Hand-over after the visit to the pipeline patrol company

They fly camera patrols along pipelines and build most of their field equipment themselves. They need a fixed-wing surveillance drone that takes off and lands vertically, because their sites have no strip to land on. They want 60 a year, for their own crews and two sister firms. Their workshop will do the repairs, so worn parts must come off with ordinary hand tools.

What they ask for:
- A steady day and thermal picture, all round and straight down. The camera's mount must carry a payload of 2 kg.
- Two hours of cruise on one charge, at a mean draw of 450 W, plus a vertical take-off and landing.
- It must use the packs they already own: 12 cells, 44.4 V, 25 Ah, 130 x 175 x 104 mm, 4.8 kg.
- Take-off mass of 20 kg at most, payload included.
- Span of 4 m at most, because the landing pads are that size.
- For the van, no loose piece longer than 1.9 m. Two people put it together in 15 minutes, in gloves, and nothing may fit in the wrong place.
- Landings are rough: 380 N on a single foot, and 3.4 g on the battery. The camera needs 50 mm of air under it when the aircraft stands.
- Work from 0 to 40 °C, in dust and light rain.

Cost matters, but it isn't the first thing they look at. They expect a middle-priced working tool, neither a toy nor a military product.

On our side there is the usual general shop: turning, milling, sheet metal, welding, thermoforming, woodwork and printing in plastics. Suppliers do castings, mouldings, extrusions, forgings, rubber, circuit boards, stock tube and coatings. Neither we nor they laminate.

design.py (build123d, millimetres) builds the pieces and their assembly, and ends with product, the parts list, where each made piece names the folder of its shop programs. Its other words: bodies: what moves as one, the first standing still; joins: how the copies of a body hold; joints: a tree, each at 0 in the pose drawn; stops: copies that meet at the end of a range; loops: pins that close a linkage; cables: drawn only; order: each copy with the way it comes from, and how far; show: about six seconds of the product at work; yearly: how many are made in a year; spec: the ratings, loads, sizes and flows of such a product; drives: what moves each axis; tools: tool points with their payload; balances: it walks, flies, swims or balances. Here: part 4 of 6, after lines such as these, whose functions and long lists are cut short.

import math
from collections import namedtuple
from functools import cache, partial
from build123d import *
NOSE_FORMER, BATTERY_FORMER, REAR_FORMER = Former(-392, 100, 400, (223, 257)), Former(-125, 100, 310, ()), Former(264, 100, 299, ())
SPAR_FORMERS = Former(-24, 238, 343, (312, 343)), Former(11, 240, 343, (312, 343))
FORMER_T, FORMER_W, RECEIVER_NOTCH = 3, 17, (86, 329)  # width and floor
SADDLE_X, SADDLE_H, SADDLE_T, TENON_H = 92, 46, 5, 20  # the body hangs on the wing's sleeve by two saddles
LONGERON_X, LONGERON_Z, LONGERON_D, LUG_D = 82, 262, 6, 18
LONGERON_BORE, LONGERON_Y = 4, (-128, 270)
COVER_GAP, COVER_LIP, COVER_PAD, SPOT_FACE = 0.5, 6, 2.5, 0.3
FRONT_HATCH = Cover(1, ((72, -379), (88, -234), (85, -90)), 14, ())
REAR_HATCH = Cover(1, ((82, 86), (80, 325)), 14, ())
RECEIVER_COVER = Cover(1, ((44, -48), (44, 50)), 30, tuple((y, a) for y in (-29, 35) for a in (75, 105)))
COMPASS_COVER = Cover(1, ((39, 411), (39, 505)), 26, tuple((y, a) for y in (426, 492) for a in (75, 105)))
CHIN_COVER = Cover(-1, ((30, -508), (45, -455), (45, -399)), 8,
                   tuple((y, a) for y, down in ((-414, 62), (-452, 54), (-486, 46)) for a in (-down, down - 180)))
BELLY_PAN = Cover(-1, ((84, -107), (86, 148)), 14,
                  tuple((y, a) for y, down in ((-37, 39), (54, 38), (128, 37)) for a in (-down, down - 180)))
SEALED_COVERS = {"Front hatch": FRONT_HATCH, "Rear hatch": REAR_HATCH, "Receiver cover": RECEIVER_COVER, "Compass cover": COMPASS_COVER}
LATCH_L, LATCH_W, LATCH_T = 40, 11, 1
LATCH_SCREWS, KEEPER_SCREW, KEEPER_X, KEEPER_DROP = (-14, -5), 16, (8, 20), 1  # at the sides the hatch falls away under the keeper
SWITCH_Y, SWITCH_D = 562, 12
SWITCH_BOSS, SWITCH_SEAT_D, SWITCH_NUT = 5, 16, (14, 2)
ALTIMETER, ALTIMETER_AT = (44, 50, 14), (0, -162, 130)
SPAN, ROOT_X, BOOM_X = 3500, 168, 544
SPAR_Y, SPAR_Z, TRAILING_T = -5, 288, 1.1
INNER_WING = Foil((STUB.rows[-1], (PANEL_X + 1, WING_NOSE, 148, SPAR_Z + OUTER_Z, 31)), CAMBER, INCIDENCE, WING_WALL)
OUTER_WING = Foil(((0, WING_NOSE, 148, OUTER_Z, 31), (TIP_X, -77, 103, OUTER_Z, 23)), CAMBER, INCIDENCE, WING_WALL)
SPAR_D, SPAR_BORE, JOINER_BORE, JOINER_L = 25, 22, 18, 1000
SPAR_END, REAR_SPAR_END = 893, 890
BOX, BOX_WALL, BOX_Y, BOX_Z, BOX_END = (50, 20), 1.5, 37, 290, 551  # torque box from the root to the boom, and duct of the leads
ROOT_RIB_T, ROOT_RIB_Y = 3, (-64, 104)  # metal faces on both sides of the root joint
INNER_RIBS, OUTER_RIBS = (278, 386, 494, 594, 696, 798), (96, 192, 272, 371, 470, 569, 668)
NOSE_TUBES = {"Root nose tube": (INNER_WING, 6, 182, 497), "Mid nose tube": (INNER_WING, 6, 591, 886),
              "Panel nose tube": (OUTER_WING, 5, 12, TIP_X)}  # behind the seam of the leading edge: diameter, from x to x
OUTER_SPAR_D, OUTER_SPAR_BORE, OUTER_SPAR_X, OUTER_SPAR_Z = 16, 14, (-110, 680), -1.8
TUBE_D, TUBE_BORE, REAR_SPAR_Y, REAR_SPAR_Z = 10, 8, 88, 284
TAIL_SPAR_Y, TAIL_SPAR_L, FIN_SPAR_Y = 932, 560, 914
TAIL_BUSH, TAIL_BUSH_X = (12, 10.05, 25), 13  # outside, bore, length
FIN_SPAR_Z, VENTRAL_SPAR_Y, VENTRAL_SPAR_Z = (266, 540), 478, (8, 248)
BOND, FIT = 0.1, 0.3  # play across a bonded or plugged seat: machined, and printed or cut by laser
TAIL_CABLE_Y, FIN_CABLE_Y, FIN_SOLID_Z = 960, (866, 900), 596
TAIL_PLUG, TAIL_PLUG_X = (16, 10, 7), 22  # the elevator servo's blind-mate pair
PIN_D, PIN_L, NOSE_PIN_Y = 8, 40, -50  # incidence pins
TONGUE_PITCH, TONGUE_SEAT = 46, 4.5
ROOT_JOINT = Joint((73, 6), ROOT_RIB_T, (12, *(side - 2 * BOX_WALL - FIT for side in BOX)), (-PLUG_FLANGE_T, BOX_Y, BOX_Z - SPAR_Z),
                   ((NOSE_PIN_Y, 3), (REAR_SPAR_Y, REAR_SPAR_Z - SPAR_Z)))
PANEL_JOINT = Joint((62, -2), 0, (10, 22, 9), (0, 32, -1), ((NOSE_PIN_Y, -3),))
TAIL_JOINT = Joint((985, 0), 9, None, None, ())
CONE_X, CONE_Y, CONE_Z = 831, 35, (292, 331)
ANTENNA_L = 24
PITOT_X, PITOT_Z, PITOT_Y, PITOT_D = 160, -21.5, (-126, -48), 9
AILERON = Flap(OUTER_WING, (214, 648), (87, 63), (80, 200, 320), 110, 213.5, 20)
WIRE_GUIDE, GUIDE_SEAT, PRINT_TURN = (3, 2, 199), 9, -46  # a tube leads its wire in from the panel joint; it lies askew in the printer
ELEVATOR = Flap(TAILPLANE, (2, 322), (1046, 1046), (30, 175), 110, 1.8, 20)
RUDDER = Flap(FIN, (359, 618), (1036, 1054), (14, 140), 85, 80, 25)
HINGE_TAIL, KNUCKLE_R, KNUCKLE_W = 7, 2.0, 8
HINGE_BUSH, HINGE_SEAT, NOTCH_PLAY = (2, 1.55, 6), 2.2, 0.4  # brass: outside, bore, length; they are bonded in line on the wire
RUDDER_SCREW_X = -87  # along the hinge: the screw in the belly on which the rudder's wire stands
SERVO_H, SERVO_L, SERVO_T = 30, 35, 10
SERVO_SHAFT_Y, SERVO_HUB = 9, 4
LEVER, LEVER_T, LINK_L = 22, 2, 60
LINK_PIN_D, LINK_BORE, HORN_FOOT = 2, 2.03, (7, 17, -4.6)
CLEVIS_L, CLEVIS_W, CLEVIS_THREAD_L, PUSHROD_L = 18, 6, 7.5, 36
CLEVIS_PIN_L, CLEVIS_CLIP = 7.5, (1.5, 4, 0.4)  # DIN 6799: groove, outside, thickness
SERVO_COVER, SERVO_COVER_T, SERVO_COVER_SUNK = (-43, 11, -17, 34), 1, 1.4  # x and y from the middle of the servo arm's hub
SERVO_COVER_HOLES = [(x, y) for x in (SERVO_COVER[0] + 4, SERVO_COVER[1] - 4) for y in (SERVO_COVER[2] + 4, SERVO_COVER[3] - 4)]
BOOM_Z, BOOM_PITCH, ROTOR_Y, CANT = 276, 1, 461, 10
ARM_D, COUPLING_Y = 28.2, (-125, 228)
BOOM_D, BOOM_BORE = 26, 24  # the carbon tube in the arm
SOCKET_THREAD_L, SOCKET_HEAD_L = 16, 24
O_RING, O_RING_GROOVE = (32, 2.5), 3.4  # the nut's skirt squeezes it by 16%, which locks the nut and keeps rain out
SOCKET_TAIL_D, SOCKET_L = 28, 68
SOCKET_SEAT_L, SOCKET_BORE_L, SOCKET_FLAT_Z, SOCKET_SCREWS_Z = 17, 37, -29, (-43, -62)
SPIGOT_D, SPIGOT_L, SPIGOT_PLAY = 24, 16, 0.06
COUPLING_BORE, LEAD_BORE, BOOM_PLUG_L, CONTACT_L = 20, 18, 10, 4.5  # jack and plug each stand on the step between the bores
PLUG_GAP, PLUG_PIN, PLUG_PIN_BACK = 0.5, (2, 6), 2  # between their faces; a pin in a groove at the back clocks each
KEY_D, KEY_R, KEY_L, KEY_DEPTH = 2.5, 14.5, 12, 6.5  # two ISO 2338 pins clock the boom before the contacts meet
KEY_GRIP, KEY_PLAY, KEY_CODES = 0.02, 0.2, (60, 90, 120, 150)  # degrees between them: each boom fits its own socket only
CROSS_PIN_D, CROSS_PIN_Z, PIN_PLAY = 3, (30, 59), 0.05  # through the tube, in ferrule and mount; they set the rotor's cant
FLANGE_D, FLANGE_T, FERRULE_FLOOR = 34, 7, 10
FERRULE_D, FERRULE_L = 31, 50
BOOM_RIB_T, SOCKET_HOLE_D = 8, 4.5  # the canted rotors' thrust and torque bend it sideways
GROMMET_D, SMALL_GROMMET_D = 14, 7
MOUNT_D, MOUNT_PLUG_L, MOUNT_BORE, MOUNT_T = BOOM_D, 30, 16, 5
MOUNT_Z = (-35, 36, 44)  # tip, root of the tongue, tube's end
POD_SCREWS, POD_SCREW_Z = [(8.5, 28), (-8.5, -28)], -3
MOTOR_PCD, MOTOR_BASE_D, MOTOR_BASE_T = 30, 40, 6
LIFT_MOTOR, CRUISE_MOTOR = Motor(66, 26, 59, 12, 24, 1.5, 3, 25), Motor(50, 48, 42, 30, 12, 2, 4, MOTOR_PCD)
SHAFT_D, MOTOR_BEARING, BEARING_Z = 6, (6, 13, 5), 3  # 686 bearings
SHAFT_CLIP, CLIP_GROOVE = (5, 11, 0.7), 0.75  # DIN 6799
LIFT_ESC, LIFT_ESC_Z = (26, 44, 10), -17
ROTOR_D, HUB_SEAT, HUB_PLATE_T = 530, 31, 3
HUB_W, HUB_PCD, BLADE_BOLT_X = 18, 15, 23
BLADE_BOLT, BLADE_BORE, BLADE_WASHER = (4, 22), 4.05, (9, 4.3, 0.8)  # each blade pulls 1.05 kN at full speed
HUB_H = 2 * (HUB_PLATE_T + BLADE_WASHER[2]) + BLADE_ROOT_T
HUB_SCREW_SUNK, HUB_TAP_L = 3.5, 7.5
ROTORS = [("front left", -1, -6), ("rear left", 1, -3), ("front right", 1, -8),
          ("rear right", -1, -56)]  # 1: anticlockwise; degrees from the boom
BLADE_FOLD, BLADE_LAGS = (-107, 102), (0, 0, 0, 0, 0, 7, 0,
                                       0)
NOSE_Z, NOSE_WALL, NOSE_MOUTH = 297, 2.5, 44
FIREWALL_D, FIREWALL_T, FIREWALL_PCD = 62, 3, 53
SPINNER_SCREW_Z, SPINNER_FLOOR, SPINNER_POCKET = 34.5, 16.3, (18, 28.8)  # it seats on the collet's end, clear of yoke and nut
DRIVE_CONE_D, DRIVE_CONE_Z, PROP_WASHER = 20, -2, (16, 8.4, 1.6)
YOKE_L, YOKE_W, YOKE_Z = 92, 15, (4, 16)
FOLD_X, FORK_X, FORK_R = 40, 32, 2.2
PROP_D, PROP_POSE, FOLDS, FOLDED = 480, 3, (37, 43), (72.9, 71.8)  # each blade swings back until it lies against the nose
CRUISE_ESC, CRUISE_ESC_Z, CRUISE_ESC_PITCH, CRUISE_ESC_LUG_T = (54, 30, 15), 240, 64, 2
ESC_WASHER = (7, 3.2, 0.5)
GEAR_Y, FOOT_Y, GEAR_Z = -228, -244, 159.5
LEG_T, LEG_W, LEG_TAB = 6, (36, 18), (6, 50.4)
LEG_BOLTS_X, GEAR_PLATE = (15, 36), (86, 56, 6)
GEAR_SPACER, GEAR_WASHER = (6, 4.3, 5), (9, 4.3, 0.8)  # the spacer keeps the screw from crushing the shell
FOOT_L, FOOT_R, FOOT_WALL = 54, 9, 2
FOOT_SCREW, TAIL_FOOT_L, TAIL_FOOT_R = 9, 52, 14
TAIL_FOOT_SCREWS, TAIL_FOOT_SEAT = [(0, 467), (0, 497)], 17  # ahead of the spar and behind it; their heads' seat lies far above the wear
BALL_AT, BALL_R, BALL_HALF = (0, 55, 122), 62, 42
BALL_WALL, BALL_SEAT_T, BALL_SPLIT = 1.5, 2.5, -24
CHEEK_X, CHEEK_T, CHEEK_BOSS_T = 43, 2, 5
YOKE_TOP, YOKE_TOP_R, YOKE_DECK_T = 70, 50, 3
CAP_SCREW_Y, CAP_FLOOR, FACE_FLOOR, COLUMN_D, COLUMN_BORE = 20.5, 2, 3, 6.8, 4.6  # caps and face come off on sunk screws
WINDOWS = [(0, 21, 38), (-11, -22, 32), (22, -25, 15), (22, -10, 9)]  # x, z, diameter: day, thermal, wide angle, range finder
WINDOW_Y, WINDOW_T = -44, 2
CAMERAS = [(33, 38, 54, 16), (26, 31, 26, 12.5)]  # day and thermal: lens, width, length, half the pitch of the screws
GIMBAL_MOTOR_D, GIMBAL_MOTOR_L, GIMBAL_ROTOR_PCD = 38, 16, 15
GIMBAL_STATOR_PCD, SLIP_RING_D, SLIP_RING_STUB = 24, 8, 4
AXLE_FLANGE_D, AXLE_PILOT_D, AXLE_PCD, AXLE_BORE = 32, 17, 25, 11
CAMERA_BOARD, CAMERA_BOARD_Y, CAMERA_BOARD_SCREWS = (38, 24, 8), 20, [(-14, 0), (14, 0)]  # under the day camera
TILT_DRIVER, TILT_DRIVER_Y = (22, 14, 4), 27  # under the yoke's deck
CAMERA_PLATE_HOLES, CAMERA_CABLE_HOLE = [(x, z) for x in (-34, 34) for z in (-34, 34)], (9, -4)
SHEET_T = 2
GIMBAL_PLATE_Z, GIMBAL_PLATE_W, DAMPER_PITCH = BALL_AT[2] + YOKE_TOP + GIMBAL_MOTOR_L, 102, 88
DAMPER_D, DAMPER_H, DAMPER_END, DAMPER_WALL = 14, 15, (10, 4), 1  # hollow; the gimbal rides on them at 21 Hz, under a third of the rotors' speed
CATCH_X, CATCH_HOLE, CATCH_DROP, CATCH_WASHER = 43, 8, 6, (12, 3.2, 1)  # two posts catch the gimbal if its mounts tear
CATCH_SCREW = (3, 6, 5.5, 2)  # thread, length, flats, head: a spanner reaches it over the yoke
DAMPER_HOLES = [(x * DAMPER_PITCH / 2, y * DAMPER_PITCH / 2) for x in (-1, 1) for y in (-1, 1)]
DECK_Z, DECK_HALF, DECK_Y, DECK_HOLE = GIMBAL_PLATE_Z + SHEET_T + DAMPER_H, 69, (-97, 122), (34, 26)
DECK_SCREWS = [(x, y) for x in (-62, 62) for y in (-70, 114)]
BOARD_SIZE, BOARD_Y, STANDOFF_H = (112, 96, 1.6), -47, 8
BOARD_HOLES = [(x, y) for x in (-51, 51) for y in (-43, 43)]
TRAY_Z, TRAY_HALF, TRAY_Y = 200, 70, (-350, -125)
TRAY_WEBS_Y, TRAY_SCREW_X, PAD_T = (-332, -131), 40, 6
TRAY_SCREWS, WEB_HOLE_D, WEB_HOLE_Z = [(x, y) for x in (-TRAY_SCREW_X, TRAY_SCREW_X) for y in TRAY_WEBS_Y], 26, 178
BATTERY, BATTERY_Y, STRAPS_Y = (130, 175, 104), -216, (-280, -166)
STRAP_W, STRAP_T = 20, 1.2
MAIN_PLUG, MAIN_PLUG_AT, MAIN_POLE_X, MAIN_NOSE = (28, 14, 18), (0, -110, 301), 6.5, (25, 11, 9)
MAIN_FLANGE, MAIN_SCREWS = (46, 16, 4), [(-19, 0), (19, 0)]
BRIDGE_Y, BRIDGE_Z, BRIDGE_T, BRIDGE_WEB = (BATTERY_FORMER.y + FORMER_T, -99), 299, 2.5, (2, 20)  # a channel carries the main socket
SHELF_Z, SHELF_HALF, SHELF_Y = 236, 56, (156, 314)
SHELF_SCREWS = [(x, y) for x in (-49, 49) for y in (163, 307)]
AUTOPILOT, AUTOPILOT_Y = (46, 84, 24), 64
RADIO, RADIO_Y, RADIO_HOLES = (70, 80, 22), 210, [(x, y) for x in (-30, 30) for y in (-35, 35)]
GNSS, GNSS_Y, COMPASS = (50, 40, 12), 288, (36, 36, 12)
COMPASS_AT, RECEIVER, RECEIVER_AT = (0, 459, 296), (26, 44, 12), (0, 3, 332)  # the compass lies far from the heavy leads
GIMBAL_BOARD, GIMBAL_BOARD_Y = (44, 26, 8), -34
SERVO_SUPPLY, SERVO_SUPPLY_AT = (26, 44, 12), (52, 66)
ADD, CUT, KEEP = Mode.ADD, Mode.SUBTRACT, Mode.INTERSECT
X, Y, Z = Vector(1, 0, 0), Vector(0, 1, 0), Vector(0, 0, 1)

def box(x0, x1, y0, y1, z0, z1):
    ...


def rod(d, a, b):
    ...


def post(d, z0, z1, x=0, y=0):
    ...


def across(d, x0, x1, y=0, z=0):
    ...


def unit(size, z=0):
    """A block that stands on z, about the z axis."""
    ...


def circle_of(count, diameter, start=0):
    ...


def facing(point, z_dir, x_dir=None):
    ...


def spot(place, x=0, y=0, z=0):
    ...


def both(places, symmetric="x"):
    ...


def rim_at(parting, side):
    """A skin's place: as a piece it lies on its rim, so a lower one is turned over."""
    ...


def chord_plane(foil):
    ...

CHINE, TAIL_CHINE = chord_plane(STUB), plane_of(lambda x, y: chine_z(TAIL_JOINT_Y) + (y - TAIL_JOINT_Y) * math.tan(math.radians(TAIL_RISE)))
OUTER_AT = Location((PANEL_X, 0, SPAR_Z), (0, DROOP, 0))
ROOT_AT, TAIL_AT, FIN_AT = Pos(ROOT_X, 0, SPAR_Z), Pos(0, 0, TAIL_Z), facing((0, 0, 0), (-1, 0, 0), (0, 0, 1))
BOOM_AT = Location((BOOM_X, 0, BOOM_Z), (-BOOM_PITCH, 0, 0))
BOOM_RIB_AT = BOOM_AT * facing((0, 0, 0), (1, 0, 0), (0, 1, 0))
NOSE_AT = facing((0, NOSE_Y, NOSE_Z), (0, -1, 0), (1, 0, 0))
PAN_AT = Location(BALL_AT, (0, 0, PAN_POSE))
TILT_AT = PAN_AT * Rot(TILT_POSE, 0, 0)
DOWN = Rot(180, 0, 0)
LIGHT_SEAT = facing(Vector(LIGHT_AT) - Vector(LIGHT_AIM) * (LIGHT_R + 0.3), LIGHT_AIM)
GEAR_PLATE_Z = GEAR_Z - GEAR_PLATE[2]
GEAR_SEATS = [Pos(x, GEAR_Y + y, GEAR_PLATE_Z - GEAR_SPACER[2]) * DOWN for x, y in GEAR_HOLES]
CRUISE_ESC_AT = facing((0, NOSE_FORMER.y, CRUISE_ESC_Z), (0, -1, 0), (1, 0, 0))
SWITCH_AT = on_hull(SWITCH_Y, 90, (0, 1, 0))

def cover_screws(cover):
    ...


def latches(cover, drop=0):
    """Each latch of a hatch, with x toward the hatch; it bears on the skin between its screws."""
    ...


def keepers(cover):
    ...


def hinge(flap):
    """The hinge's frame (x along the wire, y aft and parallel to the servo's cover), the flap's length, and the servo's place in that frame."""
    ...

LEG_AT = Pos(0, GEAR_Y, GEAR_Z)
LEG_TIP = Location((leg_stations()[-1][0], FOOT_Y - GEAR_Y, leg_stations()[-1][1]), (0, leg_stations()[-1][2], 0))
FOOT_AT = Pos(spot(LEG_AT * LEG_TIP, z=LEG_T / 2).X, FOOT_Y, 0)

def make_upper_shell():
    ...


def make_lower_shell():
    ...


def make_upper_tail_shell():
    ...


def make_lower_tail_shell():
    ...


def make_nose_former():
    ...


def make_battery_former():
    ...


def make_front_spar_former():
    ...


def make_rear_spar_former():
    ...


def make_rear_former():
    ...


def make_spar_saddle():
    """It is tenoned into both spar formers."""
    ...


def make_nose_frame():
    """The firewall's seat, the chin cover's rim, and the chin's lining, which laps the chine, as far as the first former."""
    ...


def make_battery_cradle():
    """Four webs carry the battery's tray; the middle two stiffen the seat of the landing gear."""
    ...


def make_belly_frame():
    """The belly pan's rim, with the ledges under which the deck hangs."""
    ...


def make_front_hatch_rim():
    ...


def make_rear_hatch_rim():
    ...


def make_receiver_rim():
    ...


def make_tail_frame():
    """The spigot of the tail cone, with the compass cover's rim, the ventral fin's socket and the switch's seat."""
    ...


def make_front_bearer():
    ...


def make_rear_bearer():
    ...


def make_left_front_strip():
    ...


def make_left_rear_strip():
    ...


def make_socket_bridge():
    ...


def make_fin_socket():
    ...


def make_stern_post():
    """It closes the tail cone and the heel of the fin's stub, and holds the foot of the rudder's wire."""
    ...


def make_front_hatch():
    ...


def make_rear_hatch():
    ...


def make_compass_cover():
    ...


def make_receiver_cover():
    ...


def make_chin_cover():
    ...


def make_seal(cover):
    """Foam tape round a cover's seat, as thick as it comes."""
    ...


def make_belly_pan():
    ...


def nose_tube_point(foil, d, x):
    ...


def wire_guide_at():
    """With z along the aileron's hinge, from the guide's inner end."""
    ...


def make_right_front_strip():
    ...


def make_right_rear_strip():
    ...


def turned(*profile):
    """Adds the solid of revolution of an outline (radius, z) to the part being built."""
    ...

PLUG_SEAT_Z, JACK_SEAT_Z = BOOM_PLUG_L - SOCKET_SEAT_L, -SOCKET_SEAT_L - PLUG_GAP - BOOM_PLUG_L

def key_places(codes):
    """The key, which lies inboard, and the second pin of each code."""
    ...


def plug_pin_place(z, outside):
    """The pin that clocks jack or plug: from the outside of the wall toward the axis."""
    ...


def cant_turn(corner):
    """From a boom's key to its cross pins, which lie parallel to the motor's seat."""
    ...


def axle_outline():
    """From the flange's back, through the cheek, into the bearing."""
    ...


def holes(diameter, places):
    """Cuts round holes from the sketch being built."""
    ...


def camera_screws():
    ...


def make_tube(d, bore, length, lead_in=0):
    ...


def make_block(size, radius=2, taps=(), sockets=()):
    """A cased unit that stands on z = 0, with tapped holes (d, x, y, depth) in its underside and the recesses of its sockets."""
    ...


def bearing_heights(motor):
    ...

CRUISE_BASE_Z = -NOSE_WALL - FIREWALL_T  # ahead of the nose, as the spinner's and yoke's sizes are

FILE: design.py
@cache
def make_servo_case():
    with BuildPart() as case:
        add([box(-SERVO_HUB - SERVO_H, -SERVO_HUB, -SERVO_SHAFT_Y, SERVO_L - SERVO_SHAFT_Y, -SERVO_T / 2, SERVO_T / 2),
             box(-14, -12, -SERVO_SHAFT_Y - 4, SERVO_L - SERVO_SHAFT_Y + 4, -SERVO_T / 2, SERVO_T / 2)])
        add(across(5.05, -SERVO_HUB - 6, 0), mode=CUT)
    return case.part


@cache
def make_servo_arm():
    with BuildPart() as arm:
        with BuildSketch(Plane.YZ):
            Circle(4.3)
            Polygon((-4, 0), (-3, -LEVER), (3, -LEVER), (4, 0), align=None)
            with Locations((0, -LEVER)):
                Circle(3)
                Circle(LINK_BORE / 2, mode=CUT)
        extrude(amount=LEVER_T / 2, both=True)
        add([across(7, 0.1 - SERVO_HUB, 0), across(5, -SERVO_HUB - 6, 0), across(4, 0, 2.5)])
    return arm.part


@cache
def make_clevis():
    """The pin lies along x through its origin, and the rod along z."""
    with BuildPart() as clevis:
        with BuildSketch(Plane.YZ):
            Circle(3)
            Rectangle(6, 11, align=(Align.CENTER, Align.MIN))
            Circle(LINK_BORE / 2, mode=CUT)
        extrude(amount=CLEVIS_W / 2, both=True)
        add(post(5.6, 10, CLEVIS_L))
        add([box(-LEVER_T / 2 - 0.15, LEVER_T / 2 + 0.15, -4, 4, -4, 9), post(3, CLEVIS_L - CLEVIS_THREAD_L, CLEVIS_L)], mode=CUT)
    return clevis.part


@cache
def make_clevis_pin():
    r, groove, z0, z1 = LINK_PIN_D / 2, CLEVIS_CLIP[0] / 2, CLEVIS_W + 0.1, CLEVIS_W + CLEVIS_CLIP[2] + 0.15
    with BuildPart() as pin:
        turned((0, -0.8), (2 * r, -0.8), (2 * r, 0), (r, 0), (r, z0), (groove, z0), (groove, z1), (r, z1), (r, CLEVIS_PIN_L),
               (0, CLEVIS_PIN_L))
    return pin.part


def make_plug(size, male, flange=0):
    """One half of a blind-mate pair; it lies behind its face x = 0."""
    length, width, height = size
    nose = box(-4 * (not male), 4 * male, 2 - width / 2, width / 2 - 2, 2 - height / 2, height / 2 - 2)
    with BuildPart() as plug:
        add(box(-length, 0, -width / 2, width / 2, -height / 2, height / 2))
        if flange:
            add(box(-flange, 0, -width / 2 - 1, width / 2 + 1, -height / 2 - 1, height / 2 + 1))
        add(nose, mode=ADD if male else CUT)
    return plug.part


def make_boom_plug(male):
    with BuildPart() as plug:
        add(post(COUPLING_BORE - BOND, 0, BOOM_PLUG_L))
        add([post(d, -CONTACT_L * male, CONTACT_L * (not male), x, y) for d, x, y in ((4, 0, -5), (4, 0, 5), (2, 5.5, 0))],
            mode=ADD if male else CUT)
        half, reach = (PLUG_PIN[0] + BOND) / 2, SPIGOT_D / 2 - PLUG_PIN[1] - 0.3
        add(box(-COUPLING_BORE, -reach, -half, half, BOOM_PLUG_L - 2 * PLUG_PIN_BACK, BOOM_PLUG_L), mode=CUT)
    return plug.part


def main_nose(grown):
    """The plug's nose, whose cut corner lets it in one way round only."""
    with BuildPart() as nose:
        with BuildSketch() as outline:
            Rectangle(MAIN_NOSE[0] + grown, MAIN_NOSE[1] + grown)
            chamfer(outline.vertices().group_by(Axis.X)[-1].sort_by(Axis.Y)[-1], 2)
        extrude(amount=-MAIN_NOSE[2])
    return nose.part


def main_pins():
    return [post(7, -MAIN_NOSE[2], -1, x) for x in (-MAIN_POLE_X, MAIN_POLE_X)]


def make_main_socket():
    """The aircraft's half, which is dead when the plug is out: two pins in a shroud, behind the face z = 0."""
    flange_z = BRIDGE_Z - BRIDGE_T - MAIN_FLANGE[2] - MAIN_PLUG_AT[2]
    with BuildPart() as socket:
        add([Pos(0, 0, -MAIN_PLUG[2]) * make_block(MAIN_PLUG),
             Pos(0, 0, flange_z) * make_block(MAIN_FLANGE, 2, [(3, x, y, MAIN_FLANGE[2]) for x, y in MAIN_SCREWS])])
        add(main_nose(FIT), mode=CUT)
        add(main_pins())
    return socket.part


def make_main_plug():
    """The battery's half: its live contacts lie deep in the nose."""
    with BuildPart() as plug:
        add([make_block(MAIN_PLUG), main_nose(0)])
        add(main_pins(), mode=CUT)
    return plug.part


@cache
def make_latch():
    """Base, lever and wire bail of a small draw latch; x points to the keeper."""
    half = LATCH_W / 2
    with BuildPart() as latch:
        with BuildSketch():
            with Locations((-9, 0)):
                RectangleRounded(LATCH_L / 2 + 2, LATCH_W, 1.5)
            holes(2.4, [(x, 0) for x in LATCH_SCREWS])
        extrude(amount=LATCH_T)
        with BuildSketch(Plane.XZ.offset(-half)):
            Polygon((-18, 1), (1, 1), (1, 5.5), (-6, 5.5), (-18, 3.5), align=None)
        extrude(amount=LATCH_W)
        add([box(-19, 2, 1.5 - half, half - 1.5, 1, 2.9), *(post(5, 1, 7, x) for x in LATCH_SCREWS)], mode=CUT)
        with BuildSketch(Plane.XY.offset(2.4)):
            with Locations((5.5, 0)):
                RectangleRounded(15, LATCH_W - 2, 2)
                RectangleRounded(12, LATCH_W - 5, 0.8, mode=CUT)
        extrude(amount=1.5)
    return latch.part


@cache
def make_keeper():
    with BuildPart() as keeper:
        with BuildSketch():
            with Locations((sum(KEEPER_X) / 2, 0)):
                RectangleRounded(KEEPER_X[1] - KEEPER_X[0], LATCH_W - 1, 1.5)
            holes(2.4, [(KEEPER_SCREW, 0)])
        extrude(amount=LATCH_T)
        add(box(9.5, 11.5, -2, 2, 1, 5.5))
    return keeper.part


def make_strap():
    with BuildPart() as strap:
        with BuildSketch(Plane.XZ):
            height = SHEET_T + PAD_T + BATTERY[2]
            with Locations((0, height / 2)):
                RectangleRounded(BATTERY[0] + 2 * STRAP_T, height + 2 * STRAP_T, STRAP_T)
                Rectangle(BATTERY[0], height, mode=CUT)
        extrude(amount=STRAP_W / 2, both=True)
    return strap.part


def make_gimbal_stator():
    with BuildPart() as stator:
        turned((SLIP_RING_D / 2 + 0.03, 0), (GIMBAL_MOTOR_D / 2, 0), (GIMBAL_MOTOR_D / 2, 4.5), (7, 4.5), (7, 5.2),
               (GIMBAL_MOTOR_D / 2 - 2.5, 5.2), (GIMBAL_MOTOR_D / 2 - 2.5, 11),
               (6, 11), (6, 11.5), (SLIP_RING_D / 2 + 0.03, 11.5))
        add([post(2.5, 0, 4.5, x, y) for x, y in circle_of(3, GIMBAL_STATOR_PCD)], mode=CUT)
    return stator.part


def make_gimbal_rotor():
    with BuildPart() as rotor:
        turned((3, 11.5), (GIMBAL_MOTOR_D / 2 - 2.2, 11.5), (GIMBAL_MOTOR_D / 2 - 2.2, 5), (GIMBAL_MOTOR_D / 2, 5),
               (GIMBAL_MOTOR_D / 2, GIMBAL_MOTOR_L), (3, GIMBAL_MOTOR_L))
        add([post(2.5, 11.5, GIMBAL_MOTOR_L, x, y) for x, y in circle_of(3, GIMBAL_ROTOR_PCD, 60)], mode=CUT)
    return rotor.part


def make_slip_ring(stub):
    with BuildPart() as ring:
        if stub:
            add(post(SLIP_RING_STUB, 3, GIMBAL_MOTOR_L + 3))
        else:
            add(post(SLIP_RING_D, 0, 11))
            add(post(SLIP_RING_STUB + 0.05, 3, 11), mode=CUT)
    return ring.part


def camera_taps(number):
    x, z, _ = WINDOWS[number]
    return [(a - x, b - z) for a, b in camera_screws()[2 * number:2 * number + 2]]


def board_taps():
    """The two ends of each tapped hole in the day camera's underside."""
    under = -CAMERAS[0][1] / 2
    return [[(x, under + depth, BALL_SPLIT + SHEET_T - CAMERA_BOARD_Y) for depth in (0, 5.5)] for x, _ in CAMERA_BOARD_SCREWS]


def make_camera(number):
    """It lies behind the camera plate, z = 0, and its lens looks along z."""
    lens, width, length, _ = CAMERAS[number]
    with BuildPart() as camera:
        add([Pos(0, 0, -length) * make_block((width, width, length), 1), post(lens, 0, BALL_SPLIT + SHEET_T - WINDOW_Y - 2)])
        add([post(2.5, -6, 0, x, y) for x, y in camera_taps(number)], mode=CUT)
        if number == 0:
            add([rod(2.5, *ends) for ends in board_taps()], mode=CUT)
    return camera.part


def make_small_camera(number):
    with BuildPart() as camera:
        add([make_block((13, 13, 8), 1), post(WINDOWS[number][2] - 3, 8, BALL_SPLIT - WINDOW_Y - 2)])
    return camera.part


@cache
def make_damper():
    with BuildPart() as damper:
        r, end = DAMPER_END[0] / 2, DAMPER_END[1]
        with BuildSketch(Plane.XZ):
            with BuildLine():
                ThreePointArc((r, end - DAMPER_WALL), (DAMPER_D / 2, DAMPER_H / 2), (r, DAMPER_H - end + DAMPER_WALL))
                Polyline((r, DAMPER_H - end + DAMPER_WALL), (r, DAMPER_H), (1.5, DAMPER_H), (1.5, DAMPER_H - end), (r - 0.5, DAMPER_H - end))
                ThreePointArc((r - 0.5, DAMPER_H - end), (DAMPER_D / 2 - DAMPER_WALL, DAMPER_H / 2), (r - 0.5, end))
                Polyline((r - 0.5, end), (1.5, end), (1.5, 0), (r, 0), (r, end - DAMPER_WALL))
            make_face()
        revolve(axis=Axis.Z)
    return damper.part


def make_lamp():
    with BuildPart() as lamp:
        add([post(5.8, 0, 1), post(5, 1, 6.1), Pos(0, 0, 6.1) * Solid.make_sphere(2.5, angle1=0), unit((3, 0.5, 4), -4)])
    return lamp.part


def make_pitot():
    length = PITOT_Y[1] - PITOT_Y[0]
    with BuildPart() as pitot:
        turned((0, 0), (PITOT_D / 2, 0), (PITOT_D / 2, length - 3), (PITOT_D / 2 - 1.5, length), (1, length), (1, 20), (0, 20))
    return pitot.part


def make_safety_switch():
    with BuildPart() as switch:
        turned((0, -16), (SWITCH_D / 2, -16), (SWITCH_D / 2, 0), (SWITCH_D / 2 + 2, 0), (SWITCH_D / 2 + 2, 1.2), (4, 1.2), (4, 2), (0, 2))
    return switch.part


def make_autopilot():
    width, length, height = AUTOPILOT
    return make_block(AUTOPILOT, 4, sockets=[Pos(x, y, height - 3) * unit((11, 4, 3)) for x in (-14, 0, 14)
                                             for y in (6 - length / 2, length / 2 - 6)])


def make_radio():
    return make_block(RADIO, 4, [(3, x, y, 6) for x, y in RADIO_HOLES])


def make_pushrod():
    with BuildPart() as pushrod:
        add(post(3, -PUSHROD_L, 0))  # M3
    return pushrod.part


def make_standoff(length):
    return make_tube(4.2, 3, length)  # M3


@cache
def make_nut(d, flats, height, collar=0):
    """With a collar, it has a nylon insert."""
    with BuildPart() as nut:
        with BuildSketch():
            RegularPolygon(flats / 2, 6, major_radius=False)
        extrude(amount=height)
        if collar:
            add(post(flats - 0.3, height, height + collar))
        add(post(d, 0, height + collar), mode=CUT)
    return nut.part


def make_o_ring(bore, cord):
    with BuildPart() as ring:
        Torus((bore + cord) / 2, cord / 2)
    return ring.part


def make_grommet(hole, wall):
    bore, lip = hole / 2 - 1.3, hole / 2 + 1.3
    with BuildPart() as grommet:
        turned((bore, -1.2), (lip, -1.2), (lip, 0), (hole / 2, 0), (hole / 2, wall), (lip, wall), (lip, wall + 1.2), (bore, wall + 1.2))
    return grommet.part


# ================================================================ where every copy stands
ALONG_X, ALONG_Y, HERE = Rot(0, 90, 0), Rot(-90, 0, 0), [Location()]
HALF_TURN = Rot(0, 0, 180)
SIDES, FLAP_NAMES = ("Left", "Right"), ("left aileron", "right aileron", "left elevator", "right elevator", "rudder")


def each(frames, *offsets):
    return [frame * offset for frame in frames for offset in offsets]


def at_points(points, z=0, turn=Location()):
    return [Pos(x, y, z) * turn for x, y in points]


def at_flaps(offsets, symmetric="x"):
    """Places at the five control surfaces; offsets gives them in a flap's hinge frame."""
    places = []
    for frame, flap in ((OUTER_AT, AILERON), (TAIL_AT, ELEVATOR), (FIN_AT, RUDDER)):
        left = each([frame * hinge(flap)[0]], *offsets(flap, hinge(flap)[2]))
        places += left if flap is RUDDER else both(left, symmetric)
    return places


def clevis_places(flap, servo):
    ends = spot(servo, z=-LEVER), Vector(flap.servo_x, 0, -LEVER)
    return [facing(a, b - a, (1, 0, 0)) for a, b in (ends, ends[::-1])]


PODS = both([BOOM_AT * Rot(0, CANT, 0) * Pos(0, side * ROTOR_Y, 0) * Rot(0, 0, 90 + side * 90) for side in (-1, 1)])
COUPLINGS = both([BOOM_AT * facing((0, y, 0), (0, side, 0), (1, 0, 0)) for y, side in zip(COUPLING_Y, (-1, 1))], "y")
BOOM_LENGTHS = [ROTOR_Y - MOUNT_Z[2] - abs(y) - FERRULE_FLOOR for y in COUPLING_Y]
LIFT_MOTORS = each(PODS, Pos(0, 0, MOUNT_T))
ROTOR_AXES = [motor * Rot(0, 0, 90 + angle) for motor, (_, _, angle) in zip(LIFT_MOTORS, ROTORS)]
HUBS = each(ROTOR_AXES, Pos(0, 0, HUB_SEAT))
BLADE_AXES = each(HUBS, *at_points(circle_of(2, 2 * BLADE_BOLT_X)))
FERRULES = [f"{name.capitalize()} ferrule" for name, _, _ in ROTORS]
BOOMS = [coupling * cant_turn(k) for k, coupling in enumerate(COUPLINGS)]
BLADE_HANDS = [hand for _, hand, _ in ROTORS for _ in range(2)]
BLADE_ROOTS = [root * Rot(0, 0, -hand * lag)
               for root, hand, lag in zip(each(each(HUBS, Location(), HALF_TURN), Pos(BLADE_BOLT_X, 0, HUB_H / 2)), BLADE_HANDS,
                                          BLADE_LAGS)]
SPIN_AT = NOSE_AT * Rot(0, 0, PROP_POSE)
CRUISE_MOTOR_AT, CRUISE_ROTOR_AT = (frame * Pos(0, 0, CRUISE_BASE_Z) * DOWN for frame in (NOSE_AT, SPIN_AT))
FOLD_AXES = [SPIN_AT * turn * Pos(FOLD_X, 0, sum(YOKE_Z) / 2) for turn in (Location(), HALF_TURN)]
TONGUES = [*both([ROOT_AT * Pos(0, *ROOT_JOINT.tongue)], "y"), *both([OUTER_AT * Pos(0, *PANEL_JOINT.tongue)], "y"),
           TAIL_AT * Pos(0, *TAIL_JOINT.tongue)]
LATCHES, KEEPERS = ([*places(FRONT_HATCH), *places(REAR_HATCH)] for places in (latches, keepers))
SCREWED_COVERS = {"Chin cover": CHIN_COVER, "Belly pan": BELLY_PAN, "Compass cover": COMPASS_COVER, "Receiver cover": RECEIVER_COVER}

GIMBAL_PLATE_AT, BOARD_AT = Pos(0, BALL_AT[1], GIMBAL_PLATE_Z), Pos(0, BOARD_Y, DECK_Z + STANDOFF_H)
TILT_MOTOR = facing((CHEEK_X, 0, 0), (-1, 0, 0), (0, 0, -1))
GIMBAL_STATORS, GIMBAL_ROTORS = [GIMBAL_PLATE_AT * DOWN, PAN_AT * TILT_MOTOR], [PAN_AT * Pos(0, 0, YOKE_TOP + GIMBAL_MOTOR_L) * DOWN,
        TILT_AT * TILT_MOTOR]
AXLE_AT = PAN_AT * facing((-CHEEK_X - CHEEK_BOSS_T - SHEET_T, 0, 0), (1, 0, 0), (0, 0, 1))
CAMERA_PLATE_AT = TILT_AT * facing((0, BALL_SPLIT + SHEET_T, 0), (0, -1, 0), (1, 0, 0))
TILT_BEARING_AT = AXLE_AT * Pos(0, 0, axle_outline()[2][1])
TAIL_PLUG_AT = TAIL_AT * Pos(TAIL_PLUG_X, TAIL_CABLE_Y, 0)
SPAR_L, REAR_SPAR_L = SPAR_END - ROOT_X, REAR_SPAR_END - ROOT_X - ROOT_RIB_T
TORQUE_BOXES = both([facing((ROOT_X, BOX_Y, BOX_Z), (1, 0, 0), (0, 1, 0))])
CAMERA_BOARD_AT = TILT_AT * Pos(0, CAMERA_BOARD_Y, WINDOWS[0][1] - CAMERAS[0][1] / 2) * DOWN
CATCHES, CATCH_L = [Pos(x, BALL_AT[1], DECK_Z + SHEET_T) * DOWN for x in (-CATCH_X, CATCH_X)], 2 * SHEET_T + DAMPER_H + CATCH_DROP
BATTERY_Z = TRAY_Z + SHEET_T + PAD_T
SHELLS = ("Lower shell", "Upper shell", "Lower tail shell", "Upper tail shell")
FORMERS = {"Nose former": NOSE_FORMER, "Battery former": BATTERY_FORMER, "Front spar former": SPAR_FORMERS[0],
           "Rear spar former": SPAR_FORMERS[1], "Rear former": REAR_FORMER}
BELLY_FITTINGS, RIMS = ("Battery cradle", "Belly frame", "Front bearer", "Rear bearer"), ("Front hatch rim", "Rear hatch rim", "Receiver rim")
STRIPS = [f"{side} {end} strip" for side in SIDES for end in ("front", "rear")]
FITTINGS = ("Nose frame", "Tail frame", *BELLY_FITTINGS, *RIMS, *STRIPS, "Socket bridge", "Fin socket", "Stern post")
WING_SKINS, PANEL_SKINS = ([f"{half} {part} skin" for half in ("lower", "upper")] for part in ("wing", "panel"))
WING_RIBS, PANEL_RIBS = ([f"{part} rib {k + 1}" for k in range(len(ribs))] for part, ribs in (("Wing", INNER_RIBS), ("Panel", OUTER_RIBS)))


def crosswise(x, y=0, z=0):
    """The place of a flat piece that stands across the span."""
    return facing((x, y, z), X, Y)


def nose_tube_ends(name):
    foil, d, *ends = NOSE_TUBES[name]
    return [spot(OUTER_AT if foil is OUTER_WING else Location(), *nose_tube_point(foil, d, x)) for x in ends]


PLACES = {
    **dict(zip(SHELLS, ([rim_at(parting, half)] for parting in (CHINE, TAIL_CHINE) for half in (-1, 1)))),
    **{f"{side} {skin}": [place] for skins, frame, foil in ((WING_SKINS, Location(), INNER_WING), (PANEL_SKINS, OUTER_AT, OUTER_WING))
       for skin, half in zip(skins, (-1, 1)) for side, place in zip(SIDES, both([frame * rim_at(chord_plane(foil), half)]))},
    **dict.fromkeys((*FITTINGS, "Front hatch", "Rear hatch", *SCREWED_COVERS, "Tail foot"), HERE),
    **{f"{side} {part}": HERE for side in SIDES for part in ("stub block", "root block", "end block", "antenna cone")},
    **{f"{side} {part}": [frame] for side, frame in zip(SIDES, both([OUTER_AT])) for part in ("panel block", "lamp holder", "lens")},
    **{f"{side} {part}": [frame] for side, frame in zip(SIDES, both([OUTER_AT * Rot(0, 0, -PRINT_TURN)])) for part in ("hinge frame", "aileron")},
    **{f"{side} {part}": [TAIL_AT] for side in SIDES for part in ("tailplane", "elevator")},
    **dict.fromkeys(("Fin", "Rudder", "Ventral fin"), [FIN_AT]),
    # body
    **{name: [facing((0, sizes.y + FORMER_T, 0), -Y, X)] for name, sizes in FORMERS.items()},
    "Spar saddle": both([crosswise(SADDLE_X, SPAR_Y, SPAR_Z)], "z"),
    **{f"{name} seal": HERE for name in SEALED_COVERS},
    "Longeron": both([Pos(LONGERON_X, LONGERON_Y[0], LONGERON_Z) * ALONG_Y]),
    "Latch": LATCHES, "Keeper": KEEPERS,
    "Latch screw": [*each(LATCHES, *(Pos(x, 0, LATCH_T) for x in LATCH_SCREWS)), *each(KEEPERS, Pos(KEEPER_SCREW, 0, LATCH_T))],
    "Cover screw": each([p for cover in SCREWED_COVERS.values() for p in cover_screws(cover)], Pos(0, 0, -SPOT_FACE)),
    # wing and tail
    "Wing sleeve": [Pos(-ROOT_X, SPAR_Y, SPAR_Z) * ALONG_X],
    "Wing joiner": [Pos(-JOINER_L / 2, SPAR_Y, SPAR_Z) * ALONG_X],
    "Main spar": both([Pos(ROOT_X, SPAR_Y, SPAR_Z) * ALONG_X]),
    "Rear spar": both([Pos(ROOT_X + ROOT_RIB_T, REAR_SPAR_Y, REAR_SPAR_Z) * ALONG_X]),
    "Torque box": TORQUE_BOXES, "Box trim": each(TORQUE_BOXES, Pos(0, 0, BOX_END - ROOT_X)),
    "Root rib": both([ROOT_AT * crosswise(side * ROOT_RIB_T / 2) for side in (-1, 1)], "z"),
    **{name: both([crosswise(x)], "z") for name, x in zip(WING_RIBS, INNER_RIBS)},
    **{name: both([OUTER_AT * crosswise(x)], "z") for name, x in zip(PANEL_RIBS, OUTER_RIBS)},
    **{name: both([facing(start, end - start)]) for name, (start, end) in zip(NOSE_TUBES, map(nose_tube_ends, NOSE_TUBES))},
    "Wire guide": both([OUTER_AT * wire_guide_at()]), "Pitot mount": [OUTER_AT],
    "Spar bush": [Location(), Pos(0, 2 * SPAR_Y, 0) * HALF_TURN],
    "Outer spar": both([OUTER_AT * Pos(OUTER_SPAR_X[0], SPAR_Y, OUTER_SPAR_Z) * ALONG_X]),
    "Root pin": both([ROOT_AT * Pos(-PIN_L / 2, y, z) * ALONG_X for y, z in ROOT_JOINT.pins]),
    "Panel pin": both([OUTER_AT * Pos(-PIN_L / 2, y, z) * ALONG_X for y, z in PANEL_JOINT.pins]),
    "Root socket": both([ROOT_AT * Pos(ROOT_JOINT.plug_at)], "y"),
    "Root plug": both([ROOT_AT * Pos(ROOT_JOINT.plug_at) * HALF_TURN], "y"),
    "Panel socket": both([OUTER_AT * Pos(PANEL_JOINT.plug_at)], "y"),
    "Panel plug": both([OUTER_AT * Pos(PANEL_JOINT.plug_at) * HALF_TURN], "y"),
    "Lock tongue": TONGUES,
    "Tongue screw": each(TONGUES, *(Pos(side * TONGUE_PITCH / 2, 0, -TONGUE_SEAT) * DOWN for side in (-1, 1))),
    "Antenna": both([Pos(CONE_X, CONE_Y, CONE_Z[1] + 2 - ANTENNA_L)]),
    "Tip light": both([OUTER_AT * LIGHT_SEAT]),
    "Pitot tube": [OUTER_AT * Pos(PITOT_X, PITOT_Y[1], PITOT_Z) * Rot(90, 0, 0)],
    "Tail spar": [TAIL_AT * Pos(-TAIL_SPAR_L / 2, TAIL_SPAR_Y, 0) * ALONG_X],
    "Tail bush": both([TAIL_AT * Pos(TAIL_BUSH_X, TAIL_SPAR_Y, 0) * ALONG_X]),
    "Tail socket": both([TAIL_PLUG_AT], "y"), "Tail plug": both([TAIL_PLUG_AT * HALF_TURN], "y"),
    "Fin spar": [Pos(0, FIN_SPAR_Y, FIN_SPAR_Z[0])],
    "Ventral spar": [Pos(0, VENTRAL_SPAR_Y, VENTRAL_SPAR_Z[0])],
    # control surfaces
    **{f"{name} wire": at_flaps(lambda flap, servo: [Pos(-flap.wire_lead, 0, 0) * ALONG_X])[k:k + 2]
       for name, k in (("Aileron", 0), ("Elevator", 2), ("Rudder", 4))},
    **{name: at_flaps(lambda flap, servo: [Pos(x + start, 0, 0) * ALONG_X for x in flap.knuckles])
       for name, start in (("Knuckle bush", -HINGE_BUSH[2] / 2), ("Flap bush", KNUCKLE_W / 2 + NOTCH_PLAY))},
    "Rudder screw": [FIN_AT * hinge(RUDDER)[0] * Pos(RUDDER_SCREW_X, 0, 0) * ALONG_X * DOWN],
    "Servo case": at_flaps(lambda flap, servo: [servo], "z"),
    "Servo arm": at_flaps(lambda flap, servo: [servo], "y"),
    "Servo cover": at_flaps(lambda flap, servo: [servo * Pos(0, 0, -(SERVO_T + SERVO_COVER_T) / 2)], "z"),
    "Servo screw": at_flaps(lambda flap, servo: each([servo], *at_points(SERVO_COVER_HOLES, -SERVO_T / 2 - SERVO_COVER_T, DOWN))),
    "Horn": at_flaps(lambda flap, servo: [facing((flap.servo_x, 0, 0), (1, 0, 0), (0, 1, 0))], "z"),
    "Clevis": at_flaps(clevis_places),
    "Clevis pin": at_flaps(lambda flap, servo: each(clevis_places(flap, servo), Pos(-CLEVIS_W / 2, 0, 0) * ALONG_X), "y"),
    "Clevis clip": at_flaps(lambda flap, servo: each(clevis_places(flap, servo), Pos(CLEVIS_W / 2 + 0.125, 0, 0) * ALONG_X), "y"),
    "Lock nut": at_flaps(lambda flap, servo: each(clevis_places(flap, servo), Pos(0, 0, CLEVIS_L))),
    "Pushrod": at_flaps(lambda flap, servo: [clevis_places(flap, servo)[0] * Pos(0, 0, (LINK_L + PUSHROD_L) / 2)]),
    # booms
    "Boom rib": both([BOOM_RIB_AT], "z"),
    **dict.fromkeys(("Boom socket", "Ring nut"), COUPLINGS), **{name: [coupling] for name, coupling in zip(FERRULES, COUPLINGS)},
    "Socket screw": each(COUPLINGS, *(Pos(BOOM_RIB_T / 2, 0, z) * ALONG_X for z in SOCKET_SCREWS_Z)),
    "Nut O-ring": each(COUPLINGS, Pos(0, 0, -SOCKET_THREAD_L - O_RING_GROOVE / 2)),
    "Key pin": [coupling * at for coupling, code in zip(COUPLINGS, KEY_CODES) for at in at_points(key_places([code]), -KEY_DEPTH)],
    "Jack pin": each(COUPLINGS, plug_pin_place(JACK_SEAT_Z + PLUG_PIN_BACK, SOCKET_TAIL_D)),
    "Plug pin": each(COUPLINGS, plug_pin_place(PLUG_SEAT_Z - PLUG_PIN_BACK, SPIGOT_D)),
    "Boom jack": each(COUPLINGS, Pos(0, 0, -SOCKET_SEAT_L - PLUG_GAP) * DOWN),
    "Boom plug": each(COUPLINGS, Pos(0, 0, -SOCKET_SEAT_L)),
    "Front boom": each(BOOMS[0::2], Pos(0, 0, FERRULE_FLOOR)),
    "Rear boom": each(BOOMS[1::2], Pos(0, 0, FERRULE_FLOOR)),
    "Ferrule pin": each(BOOMS, Pos(-(FERRULE_D - 1) / 2, 0, CROSS_PIN_Z[0]) * ALONG_X),
    "Mount pin": each(PODS, Pos(-BOOM_D / 2, CROSS_PIN_Z[1], 0) * ALONG_X),
    "Motor mount": each(PODS, ALONG_Y),
    "Front arm": PODS[0::2], "Rear arm": PODS[1::2], "Pod cover": PODS,
    "Pod screw": each(PODS, *at_points(POD_SCREWS, POD_SCREW_Z, DOWN)),
    "Lift controller": each(PODS, Pos(0, 0, LIFT_ESC_Z)),
    "Lift stator": LIFT_MOTORS, "Lift winding": LIFT_MOTORS, "Lift bell": ROTOR_AXES,
    **dict.fromkeys(("Lift bearing outer ring", "Lift bearing inner ring"),
                    each(LIFT_MOTORS, *(Pos(0, 0, z) for z in bearing_heights(LIFT_MOTOR)))),
    "Lift shaft clip": each(ROTOR_AXES, Pos(0, 0, BEARING_Z - CLIP_GROOVE)),
    "Lift motor screw": each(PODS, *at_points(circle_of(4, LIFT_MOTOR.pcd, 45), 0, DOWN)),
    "Rotor hub": HUBS,
    "Hub screw": each(HUBS, *at_points(circle_of(2, HUB_PCD), HUB_H - HUB_SCREW_SUNK)),
    "Blade bolt": each(BLADE_AXES, DOWN), "Blade nut": each(BLADE_AXES, Pos(0, 0, HUB_H)),  # from below: the bell keeps it in
    "Blade washer": each(BLADE_AXES, Pos(0, 0, HUB_PLATE_T), Pos(0, 0, HUB_H - HUB_PLATE_T - BLADE_WASHER[2])),
    **{name: [root for root, own in zip(BLADE_ROOTS, BLADE_HANDS) if own == hand]
       for name, hand in (("Clockwise blade", -1), ("Anticlockwise blade", 1))},
    # cruise drive
    "Firewall": [NOSE_AT * Pos(0, 0, CRUISE_BASE_Z)],
    "Firewall screw": each([NOSE_AT], *at_points(circle_of(4, FIREWALL_PCD, 45))),
    "Cruise stator": [CRUISE_MOTOR_AT], "Cruise winding": [CRUISE_MOTOR_AT], "Cruise bell": [CRUISE_ROTOR_AT],
    **dict.fromkeys(("Cruise bearing outer ring", "Cruise bearing inner ring"),
                    [CRUISE_MOTOR_AT * Pos(0, 0, z) for z in bearing_heights(CRUISE_MOTOR)]),
    "Cruise shaft clip": [CRUISE_ROTOR_AT * Pos(0, 0, BEARING_Z - CLIP_GROOVE)],
    "Cruise motor screw": each([NOSE_AT], *at_points(circle_of(4, MOTOR_PCD, 45), -NOSE_WALL)),
    "Cruise controller": [CRUISE_ESC_AT],
    "Controller screw": each([CRUISE_ESC_AT], *at_points(circle_of(2, CRUISE_ESC_PITCH), CRUISE_ESC_LUG_T)),
    "Controller washer": each([CRUISE_ESC_AT], *at_points(circle_of(2, CRUISE_ESC_PITCH), -FORMER_T, DOWN)),
    "Controller nut": each([CRUISE_ESC_AT], *at_points(circle_of(2, CRUISE_ESC_PITCH), -FORMER_T - ESC_WASHER[2], DOWN)),
    **dict.fromkeys(("Collet", "Drive cone", "Propeller yoke", "Spinner"), [SPIN_AT]),
    "Propeller washer": [SPIN_AT * Pos(0, 0, YOKE_Z[1])], "Propeller nut": [SPIN_AT * Pos(0, 0, YOKE_Z[1] + PROP_WASHER[2])],
    "Spinner screw": [SPIN_AT * Pos(0, 0, SPINNER_SCREW_Z)],
    "Blade pivot": each(FOLD_AXES, Pos(0, YOKE_W / 2, 0) * ALONG_Y), "Pivot nut": each(FOLD_AXES, Pos(0, -YOKE_W / 2, 0) * ALONG_Y * DOWN),
    "Folding blade": [axis * Rot(0, fold, 0) for axis, fold in zip(FOLD_AXES, FOLDS)],
    # landing gear
    "Gear plate": [Pos(0, GEAR_Y, GEAR_PLATE_Z)], "Gear screw": each(GEAR_SEATS, Pos(0, 0, GEAR_WASHER[2])), "Gear washer": GEAR_SEATS,
    "Gear spacer": each(GEAR_SEATS, DOWN),
    "Left leg": [LEG_AT], "Right leg": [LEG_AT],
    "Leg bolt": both([LEG_AT * Pos(x, 0, LEG_T) for x in LEG_BOLTS_X]),
    "Foot": both([FOOT_AT], "y"),
    "Foot screw": both([LEG_AT * LEG_TIP * Pos(-FOOT_SCREW, 0, LEG_T + FOOT_WALL)]),
    "Tail foot screw": at_points(TAIL_FOOT_SCREWS, TAIL_FOOT_SEAT, DOWN),
    # gimbal
    "Gimbal plate": [GIMBAL_PLATE_AT],
    "Damper": each([GIMBAL_PLATE_AT], *at_points(DAMPER_HOLES, SHEET_T)),
    "Damper screw": each([GIMBAL_PLATE_AT], *at_points(DAMPER_HOLES, 0, DOWN), *at_points(DAMPER_HOLES, 2 * SHEET_T + DAMPER_H)),
    "Catch post": CATCHES, "Catch washer": each(CATCHES, Pos(0, 0, CATCH_L)),
    "Catch screw": each(CATCHES, Pos(0, 0, CATCH_L + CATCH_WASHER[2])),
    "Tilt driver": [PAN_AT * Pos(0, TILT_DRIVER_Y, YOKE_TOP - YOKE_DECK_T) * DOWN], "Camera board": [CAMERA_BOARD_AT],
    "Camera board screw": each([CAMERA_BOARD_AT], *at_points(CAMERA_BOARD_SCREWS, CAMERA_BOARD[2])),
    "Gimbal controller": [GIMBAL_PLATE_AT * Pos(0, GIMBAL_BOARD_Y, SHEET_T)],
    "Gimbal stator": GIMBAL_STATORS, "Slip ring": GIMBAL_STATORS, "Gimbal rotor": GIMBAL_ROTORS, "Slip ring stub": GIMBAL_ROTORS,
    "Pan stator screw": each(GIMBAL_STATORS[:1], *at_points(circle_of(3, GIMBAL_STATOR_PCD), -SHEET_T, DOWN)),
    "Tilt stator screw": each(GIMBAL_STATORS[1:], *at_points(circle_of(3, GIMBAL_STATOR_PCD), -CHEEK_BOSS_T, DOWN)),
    "Gimbal rotor screw": [p for rotor, wall in zip(GIMBAL_ROTORS, (YOKE_DECK_T, BALL_SEAT_T)) for p in each([rotor],
            *at_points(circle_of(3, GIMBAL_ROTOR_PCD, 60), GIMBAL_MOTOR_L + wall))],
    "Gimbal yoke": [PAN_AT], "Cheek cap": [PAN_AT, PAN_AT * HALF_TURN], "Camera ball": [TILT_AT], "Camera face": [TILT_AT],
    "Cap screw": each([PAN_AT, PAN_AT * HALF_TURN],
                      *(Pos(CHEEK_X + CHEEK_BOSS_T + CAP_FLOOR, y, 0) * ALONG_X for y in (-CAP_SCREW_Y, CAP_SCREW_Y))),
    "Tilt axle": [AXLE_AT], "Axle screw": each([AXLE_AT], *at_points(circle_of(3, AXLE_PCD), 0, DOWN)),
    **dict.fromkeys(("Bearing cup", "Tilt bearing outer ring", "Tilt bearing inner ring"), [TILT_BEARING_AT]),
    "Camera plate": [CAMERA_PLATE_AT], "Camera grommet": [CAMERA_PLATE_AT * Pos(*CAMERA_CABLE_HOLE)],
    "Camera plate screw": each([CAMERA_PLATE_AT], *at_points(CAMERA_PLATE_HOLES, SHEET_T + FACE_FLOOR)),
    "Camera screw": each([CAMERA_PLATE_AT], *at_points(camera_screws(), SHEET_T)),
    **{name: [CAMERA_PLATE_AT * Pos(x, z, SHEET_T * (k > 1))]
       for k, (name, (x, z, _)) in enumerate(zip(("Day camera", "Thermal camera", "Wide camera", "Range finder"), WINDOWS))},
    **{f"{name} window": [CAMERA_PLATE_AT * Pos(x, z, BALL_SPLIT + SHEET_T - WINDOW_Y)]
       for name, (x, z, _) in zip(("Day", "Thermal", "Wide", "Range"), WINDOWS)},
    # battery and avionics
    "Deck": [Pos(0, 0, DECK_Z)], "Deck grommet": [Pos(*DECK_HOLE, DECK_Z)], "Deck screw": at_points(DECK_SCREWS, DECK_Z, DOWN),
    "Standoff": each([BOARD_AT], *at_points(BOARD_HOLES, -STANDOFF_H)),
    "Power board": [BOARD_AT], "Board screw": each([BOARD_AT], *at_points(BOARD_HOLES, BOARD_SIZE[2])),
    "Flight controller": [Pos(0, AUTOPILOT_Y, DECK_Z + SHEET_T)],
    "Servo supply": both([Pos(*SERVO_SUPPLY_AT, DECK_Z + SHEET_T)]),
    "Battery tray": [Pos(0, 0, TRAY_Z)],
    "Tray screw": at_points(TRAY_SCREWS, TRAY_Z + SHEET_T),
    "Battery pad": [Pos(0, sum(STRAPS_Y) / 2, TRAY_Z + SHEET_T)],
    "Battery": [Pos(0, BATTERY_Y, BATTERY_Z)], "Battery strap": [Pos(0, y, TRAY_Z) for y in STRAPS_Y],
    **dict.fromkeys(("Main socket", "Main plug"), [Pos(MAIN_PLUG_AT)]),
    "Main socket screw": each([Pos(*MAIN_PLUG_AT[:2], BRIDGE_Z)], *at_points(MAIN_SCREWS)),
    "Radio shelf": [Pos(0, 0, SHELF_Z)], "Shelf screw": at_points(SHELF_SCREWS, SHELF_Z + SHEET_T),
    "Radio": [Pos(0, RADIO_Y, SHELF_Z + SHEET_T)], "Radio screw": each([Pos(0, RADIO_Y, SHELF_Z)], *at_points(RADIO_HOLES, 0, DOWN)),
    "Satellite receiver": [Pos(0, GNSS_Y, SHELF_Z + SHEET_T)], "Compass": [Pos(COMPASS_AT)], "Pilot receiver": [Pos(RECEIVER_AT)],
    "Altimeter": [Pos(ALTIMETER_AT)], "Safety switch": [SWITCH_AT * Pos(0, 0, -2 * SPOT_FACE)],
    "Switch nut": [SWITCH_AT * Pos(0, 0, -SWITCH_BOSS) * DOWN],
}

TUBES = {  # carbon: outside, bore, length
    "Longeron": (LONGERON_D, LONGERON_BORE, LONGERON_Y[1] - LONGERON_Y[0]), "Wing sleeve": (SPAR_D, SPAR_BORE, 2 * ROOT_X),
    "Wing joiner": (SPAR_BORE - BOND, JOINER_BORE, JOINER_L),
    "Main spar": (SPAR_D, SPAR_BORE, SPAR_L), "Rear spar": (TUBE_D, TUBE_BORE, REAR_SPAR_L),
    "Outer spar": (OUTER_SPAR_D, OUTER_SPAR_BORE, OUTER_SPAR_X[1] - OUTER_SPAR_X[0]),
    "Tail spar": (TUBE_D, TUBE_BORE, TAIL_SPAR_L), "Fin spar": (TUBE_D, TUBE_BORE, FIN_SPAR_Z[1] - FIN_SPAR_Z[0]),
    "Ventral spar": (TUBE_D, TUBE_BORE, VENTRAL_SPAR_Z[1] - VENTRAL_SPAR_Z[0]),
    "Front boom": (BOOM_D, BOOM_BORE, BOOM_LENGTHS[0]), "Rear boom": (BOOM_D, BOOM_BORE, BOOM_LENGTHS[1])}
PLASTIC_TUBES = {  # polycarbonate, which grows with the skins
    **{name: (d, d - 2, x1 - x0) for name, (_, d, x0, x1) in NOSE_TUBES.items()}, "Wire guide": WIRE_GUIDE}
# Each screw in a metal thread is set with thread lock; those that the crew undoes have a nylon patch
SCREWS = {
    **dict.fromkeys(("Latch screw", "Cover screw", "Servo screw", "Axle screw", "Cap screw"), ("TAPPING", 2.2, 6.5)),
    "Camera plate screw": ("TAPPING", 2.2, 9.5),
    **dict.fromkeys(("Deck screw", "Tray screw", "Shelf screw", "Tail foot screw"), ("TAPPING", 2.9, 9.5)), "Controller screw": ("ISO4762", 3, 12),
    **dict.fromkeys(("Pan stator screw", "Gimbal rotor screw", "Camera screw"), ("ISO4762", 2.5, 6)),
    "Tilt stator screw": ("ISO4762", 2.5, 8),
    **dict.fromkeys(("Damper screw", "Board screw", "Radio screw"), ("ISO4762", 3, 6)),
    **dict.fromkeys(("Pod screw", "Foot screw"), ("ISO4762", 3, 8)), "Catch screw": ("ISO4017", *CATCH_SCREW[:2]),
    "Hub screw": ("ISO4762", 3, 18), "Camera board screw": ("ISO4762", 2.5, 12),
    **dict.fromkeys(("Firewall screw", "Main socket screw"), ("ISO7380", 3, 6)), "Rudder screw": ("TAPPING", 2.9, 6.5),
    **dict.fromkeys(("Tongue screw", "Cruise motor screw"), ("ISO7380", 4, 8)), "Lift motor screw": ("ISO4762", LIFT_MOTOR.screw, 10),
    "Socket screw": ("ISO4762", 4, 16), "Gear screw": ("ISO7380", 4, 12), "Leg bolt": ("ISO4762", 5, 12)}
GROMMETS = {"Deck grommet": (GROMMET_D, SHEET_T), "Camera grommet": (SMALL_GROMMET_D, SHEET_T)}
PINS = {"Key pin": (KEY_D, KEY_L),
        "Jack pin": PLUG_PIN, "Plug pin": PLUG_PIN, "Ferrule pin": (CROSS_PIN_D, FERRULE_D - 1), "Mount pin": (CROSS_PIN_D, BOOM_D)}

if __name__ == "__main__":
    assembly = Compound(children=[
        *[at * make_lower_shell() for at in PLACES["Lower shell"]],  # Lower shell
        *[at * make_upper_shell() for at in PLACES["Upper shell"]],  # Upper shell
        *[at * make_lower_tail_shell() for at in PLACES["Lower tail shell"]],  # Lower tail shell

        *[at * make_upper_tail_shell() for at in PLACES["Upper tail shell"]],  # Upper tail shell
        *[at * make_nose_former() for at in PLACES["Nose former"]],  # Nose former
        *[at * make_battery_former() for at in PLACES["Battery former"]],  # Battery former
        *[at * make_front_spar_former() for at in PLACES["Front spar former"]],  # Front spar former
        *[at * make_rear_spar_former() for at in PLACES["Rear spar former"]],  # Rear spar former
        *[at * make_rear_former() for at in PLACES["Rear former"]],  # Rear former
        *[at * make_spar_saddle() for at in PLACES["Spar saddle"]],  # Spar saddle
        *[at * make_nose_frame() for at in PLACES["Nose frame"]],  # Nose frame
        *[at * make_battery_cradle() for at in PLACES["Battery cradle"]],  # Battery cradle
        *[at * make_belly_frame() for at in PLACES["Belly frame"]],  # Belly frame
        *[at * make_front_bearer() for at in PLACES["Front bearer"]],  # Front bearer
        *[at * make_rear_bearer() for at in PLACES["Rear bearer"]],  # Rear bearer
        *[at * make_front_hatch_rim() for at in PLACES["Front hatch rim"]],  # Front hatch rim
        *[at * make_rear_hatch_rim() for at in PLACES["Rear hatch rim"]],  # Rear hatch rim
        *[at * make_receiver_rim() for at in PLACES["Receiver rim"]],  # Receiver rim
        *[at * make_tail_frame() for at in PLACES["Tail frame"]],  # Tail frame
        *[at * make_left_front_strip() for at in PLACES["Left front strip"]],  # Left front strip
        *[at * make_right_front_strip() for at in PLACES["Right front strip"]],  # Right front strip
        *[at * make_left_rear_strip() for at in PLACES["Left rear strip"]],  # Left rear strip
        *[at * make_right_rear_strip() for at in PLACES["Right rear strip"]],  # Right rear strip
        *[at * make_socket_bridge() for at in PLACES["Socket bridge"]],  # Socket bridge
        *[at * make_fin_socket() for at in PLACES["Fin socket"]],  # Fin socket
        *[at * make_stern_post() for at in PLACES["Stern post"]],  # Stern post
        *[at * make_tube(*TUBES["Longeron"]) for at in PLACES["Longeron"]],  # Longeron
        *[at * make_front_hatch() for at in PLACES["Front hatch"]],  # Front hatch
        *[at * make_rear_hatch() for at in PLACES["Rear hatch"]],  # Rear hatch
        *[at * make_chin_cover() for at in PLACES["Chin cover"]],  # Chin cover
        *[at * make_belly_pan() for at in PLACES["Belly pan"]],  # Belly pan
        *[at * make_compass_cover() for at in PLACES["Compass cover"]],  # Compass cover
        *[at * make_receiver_cover() for at in PLACES["Receiver cover"]],  # Receiver cover
        *[at * make_seal(FRONT_HATCH) for at in PLACES["Front hatch seal"]],  # Front hatch seal
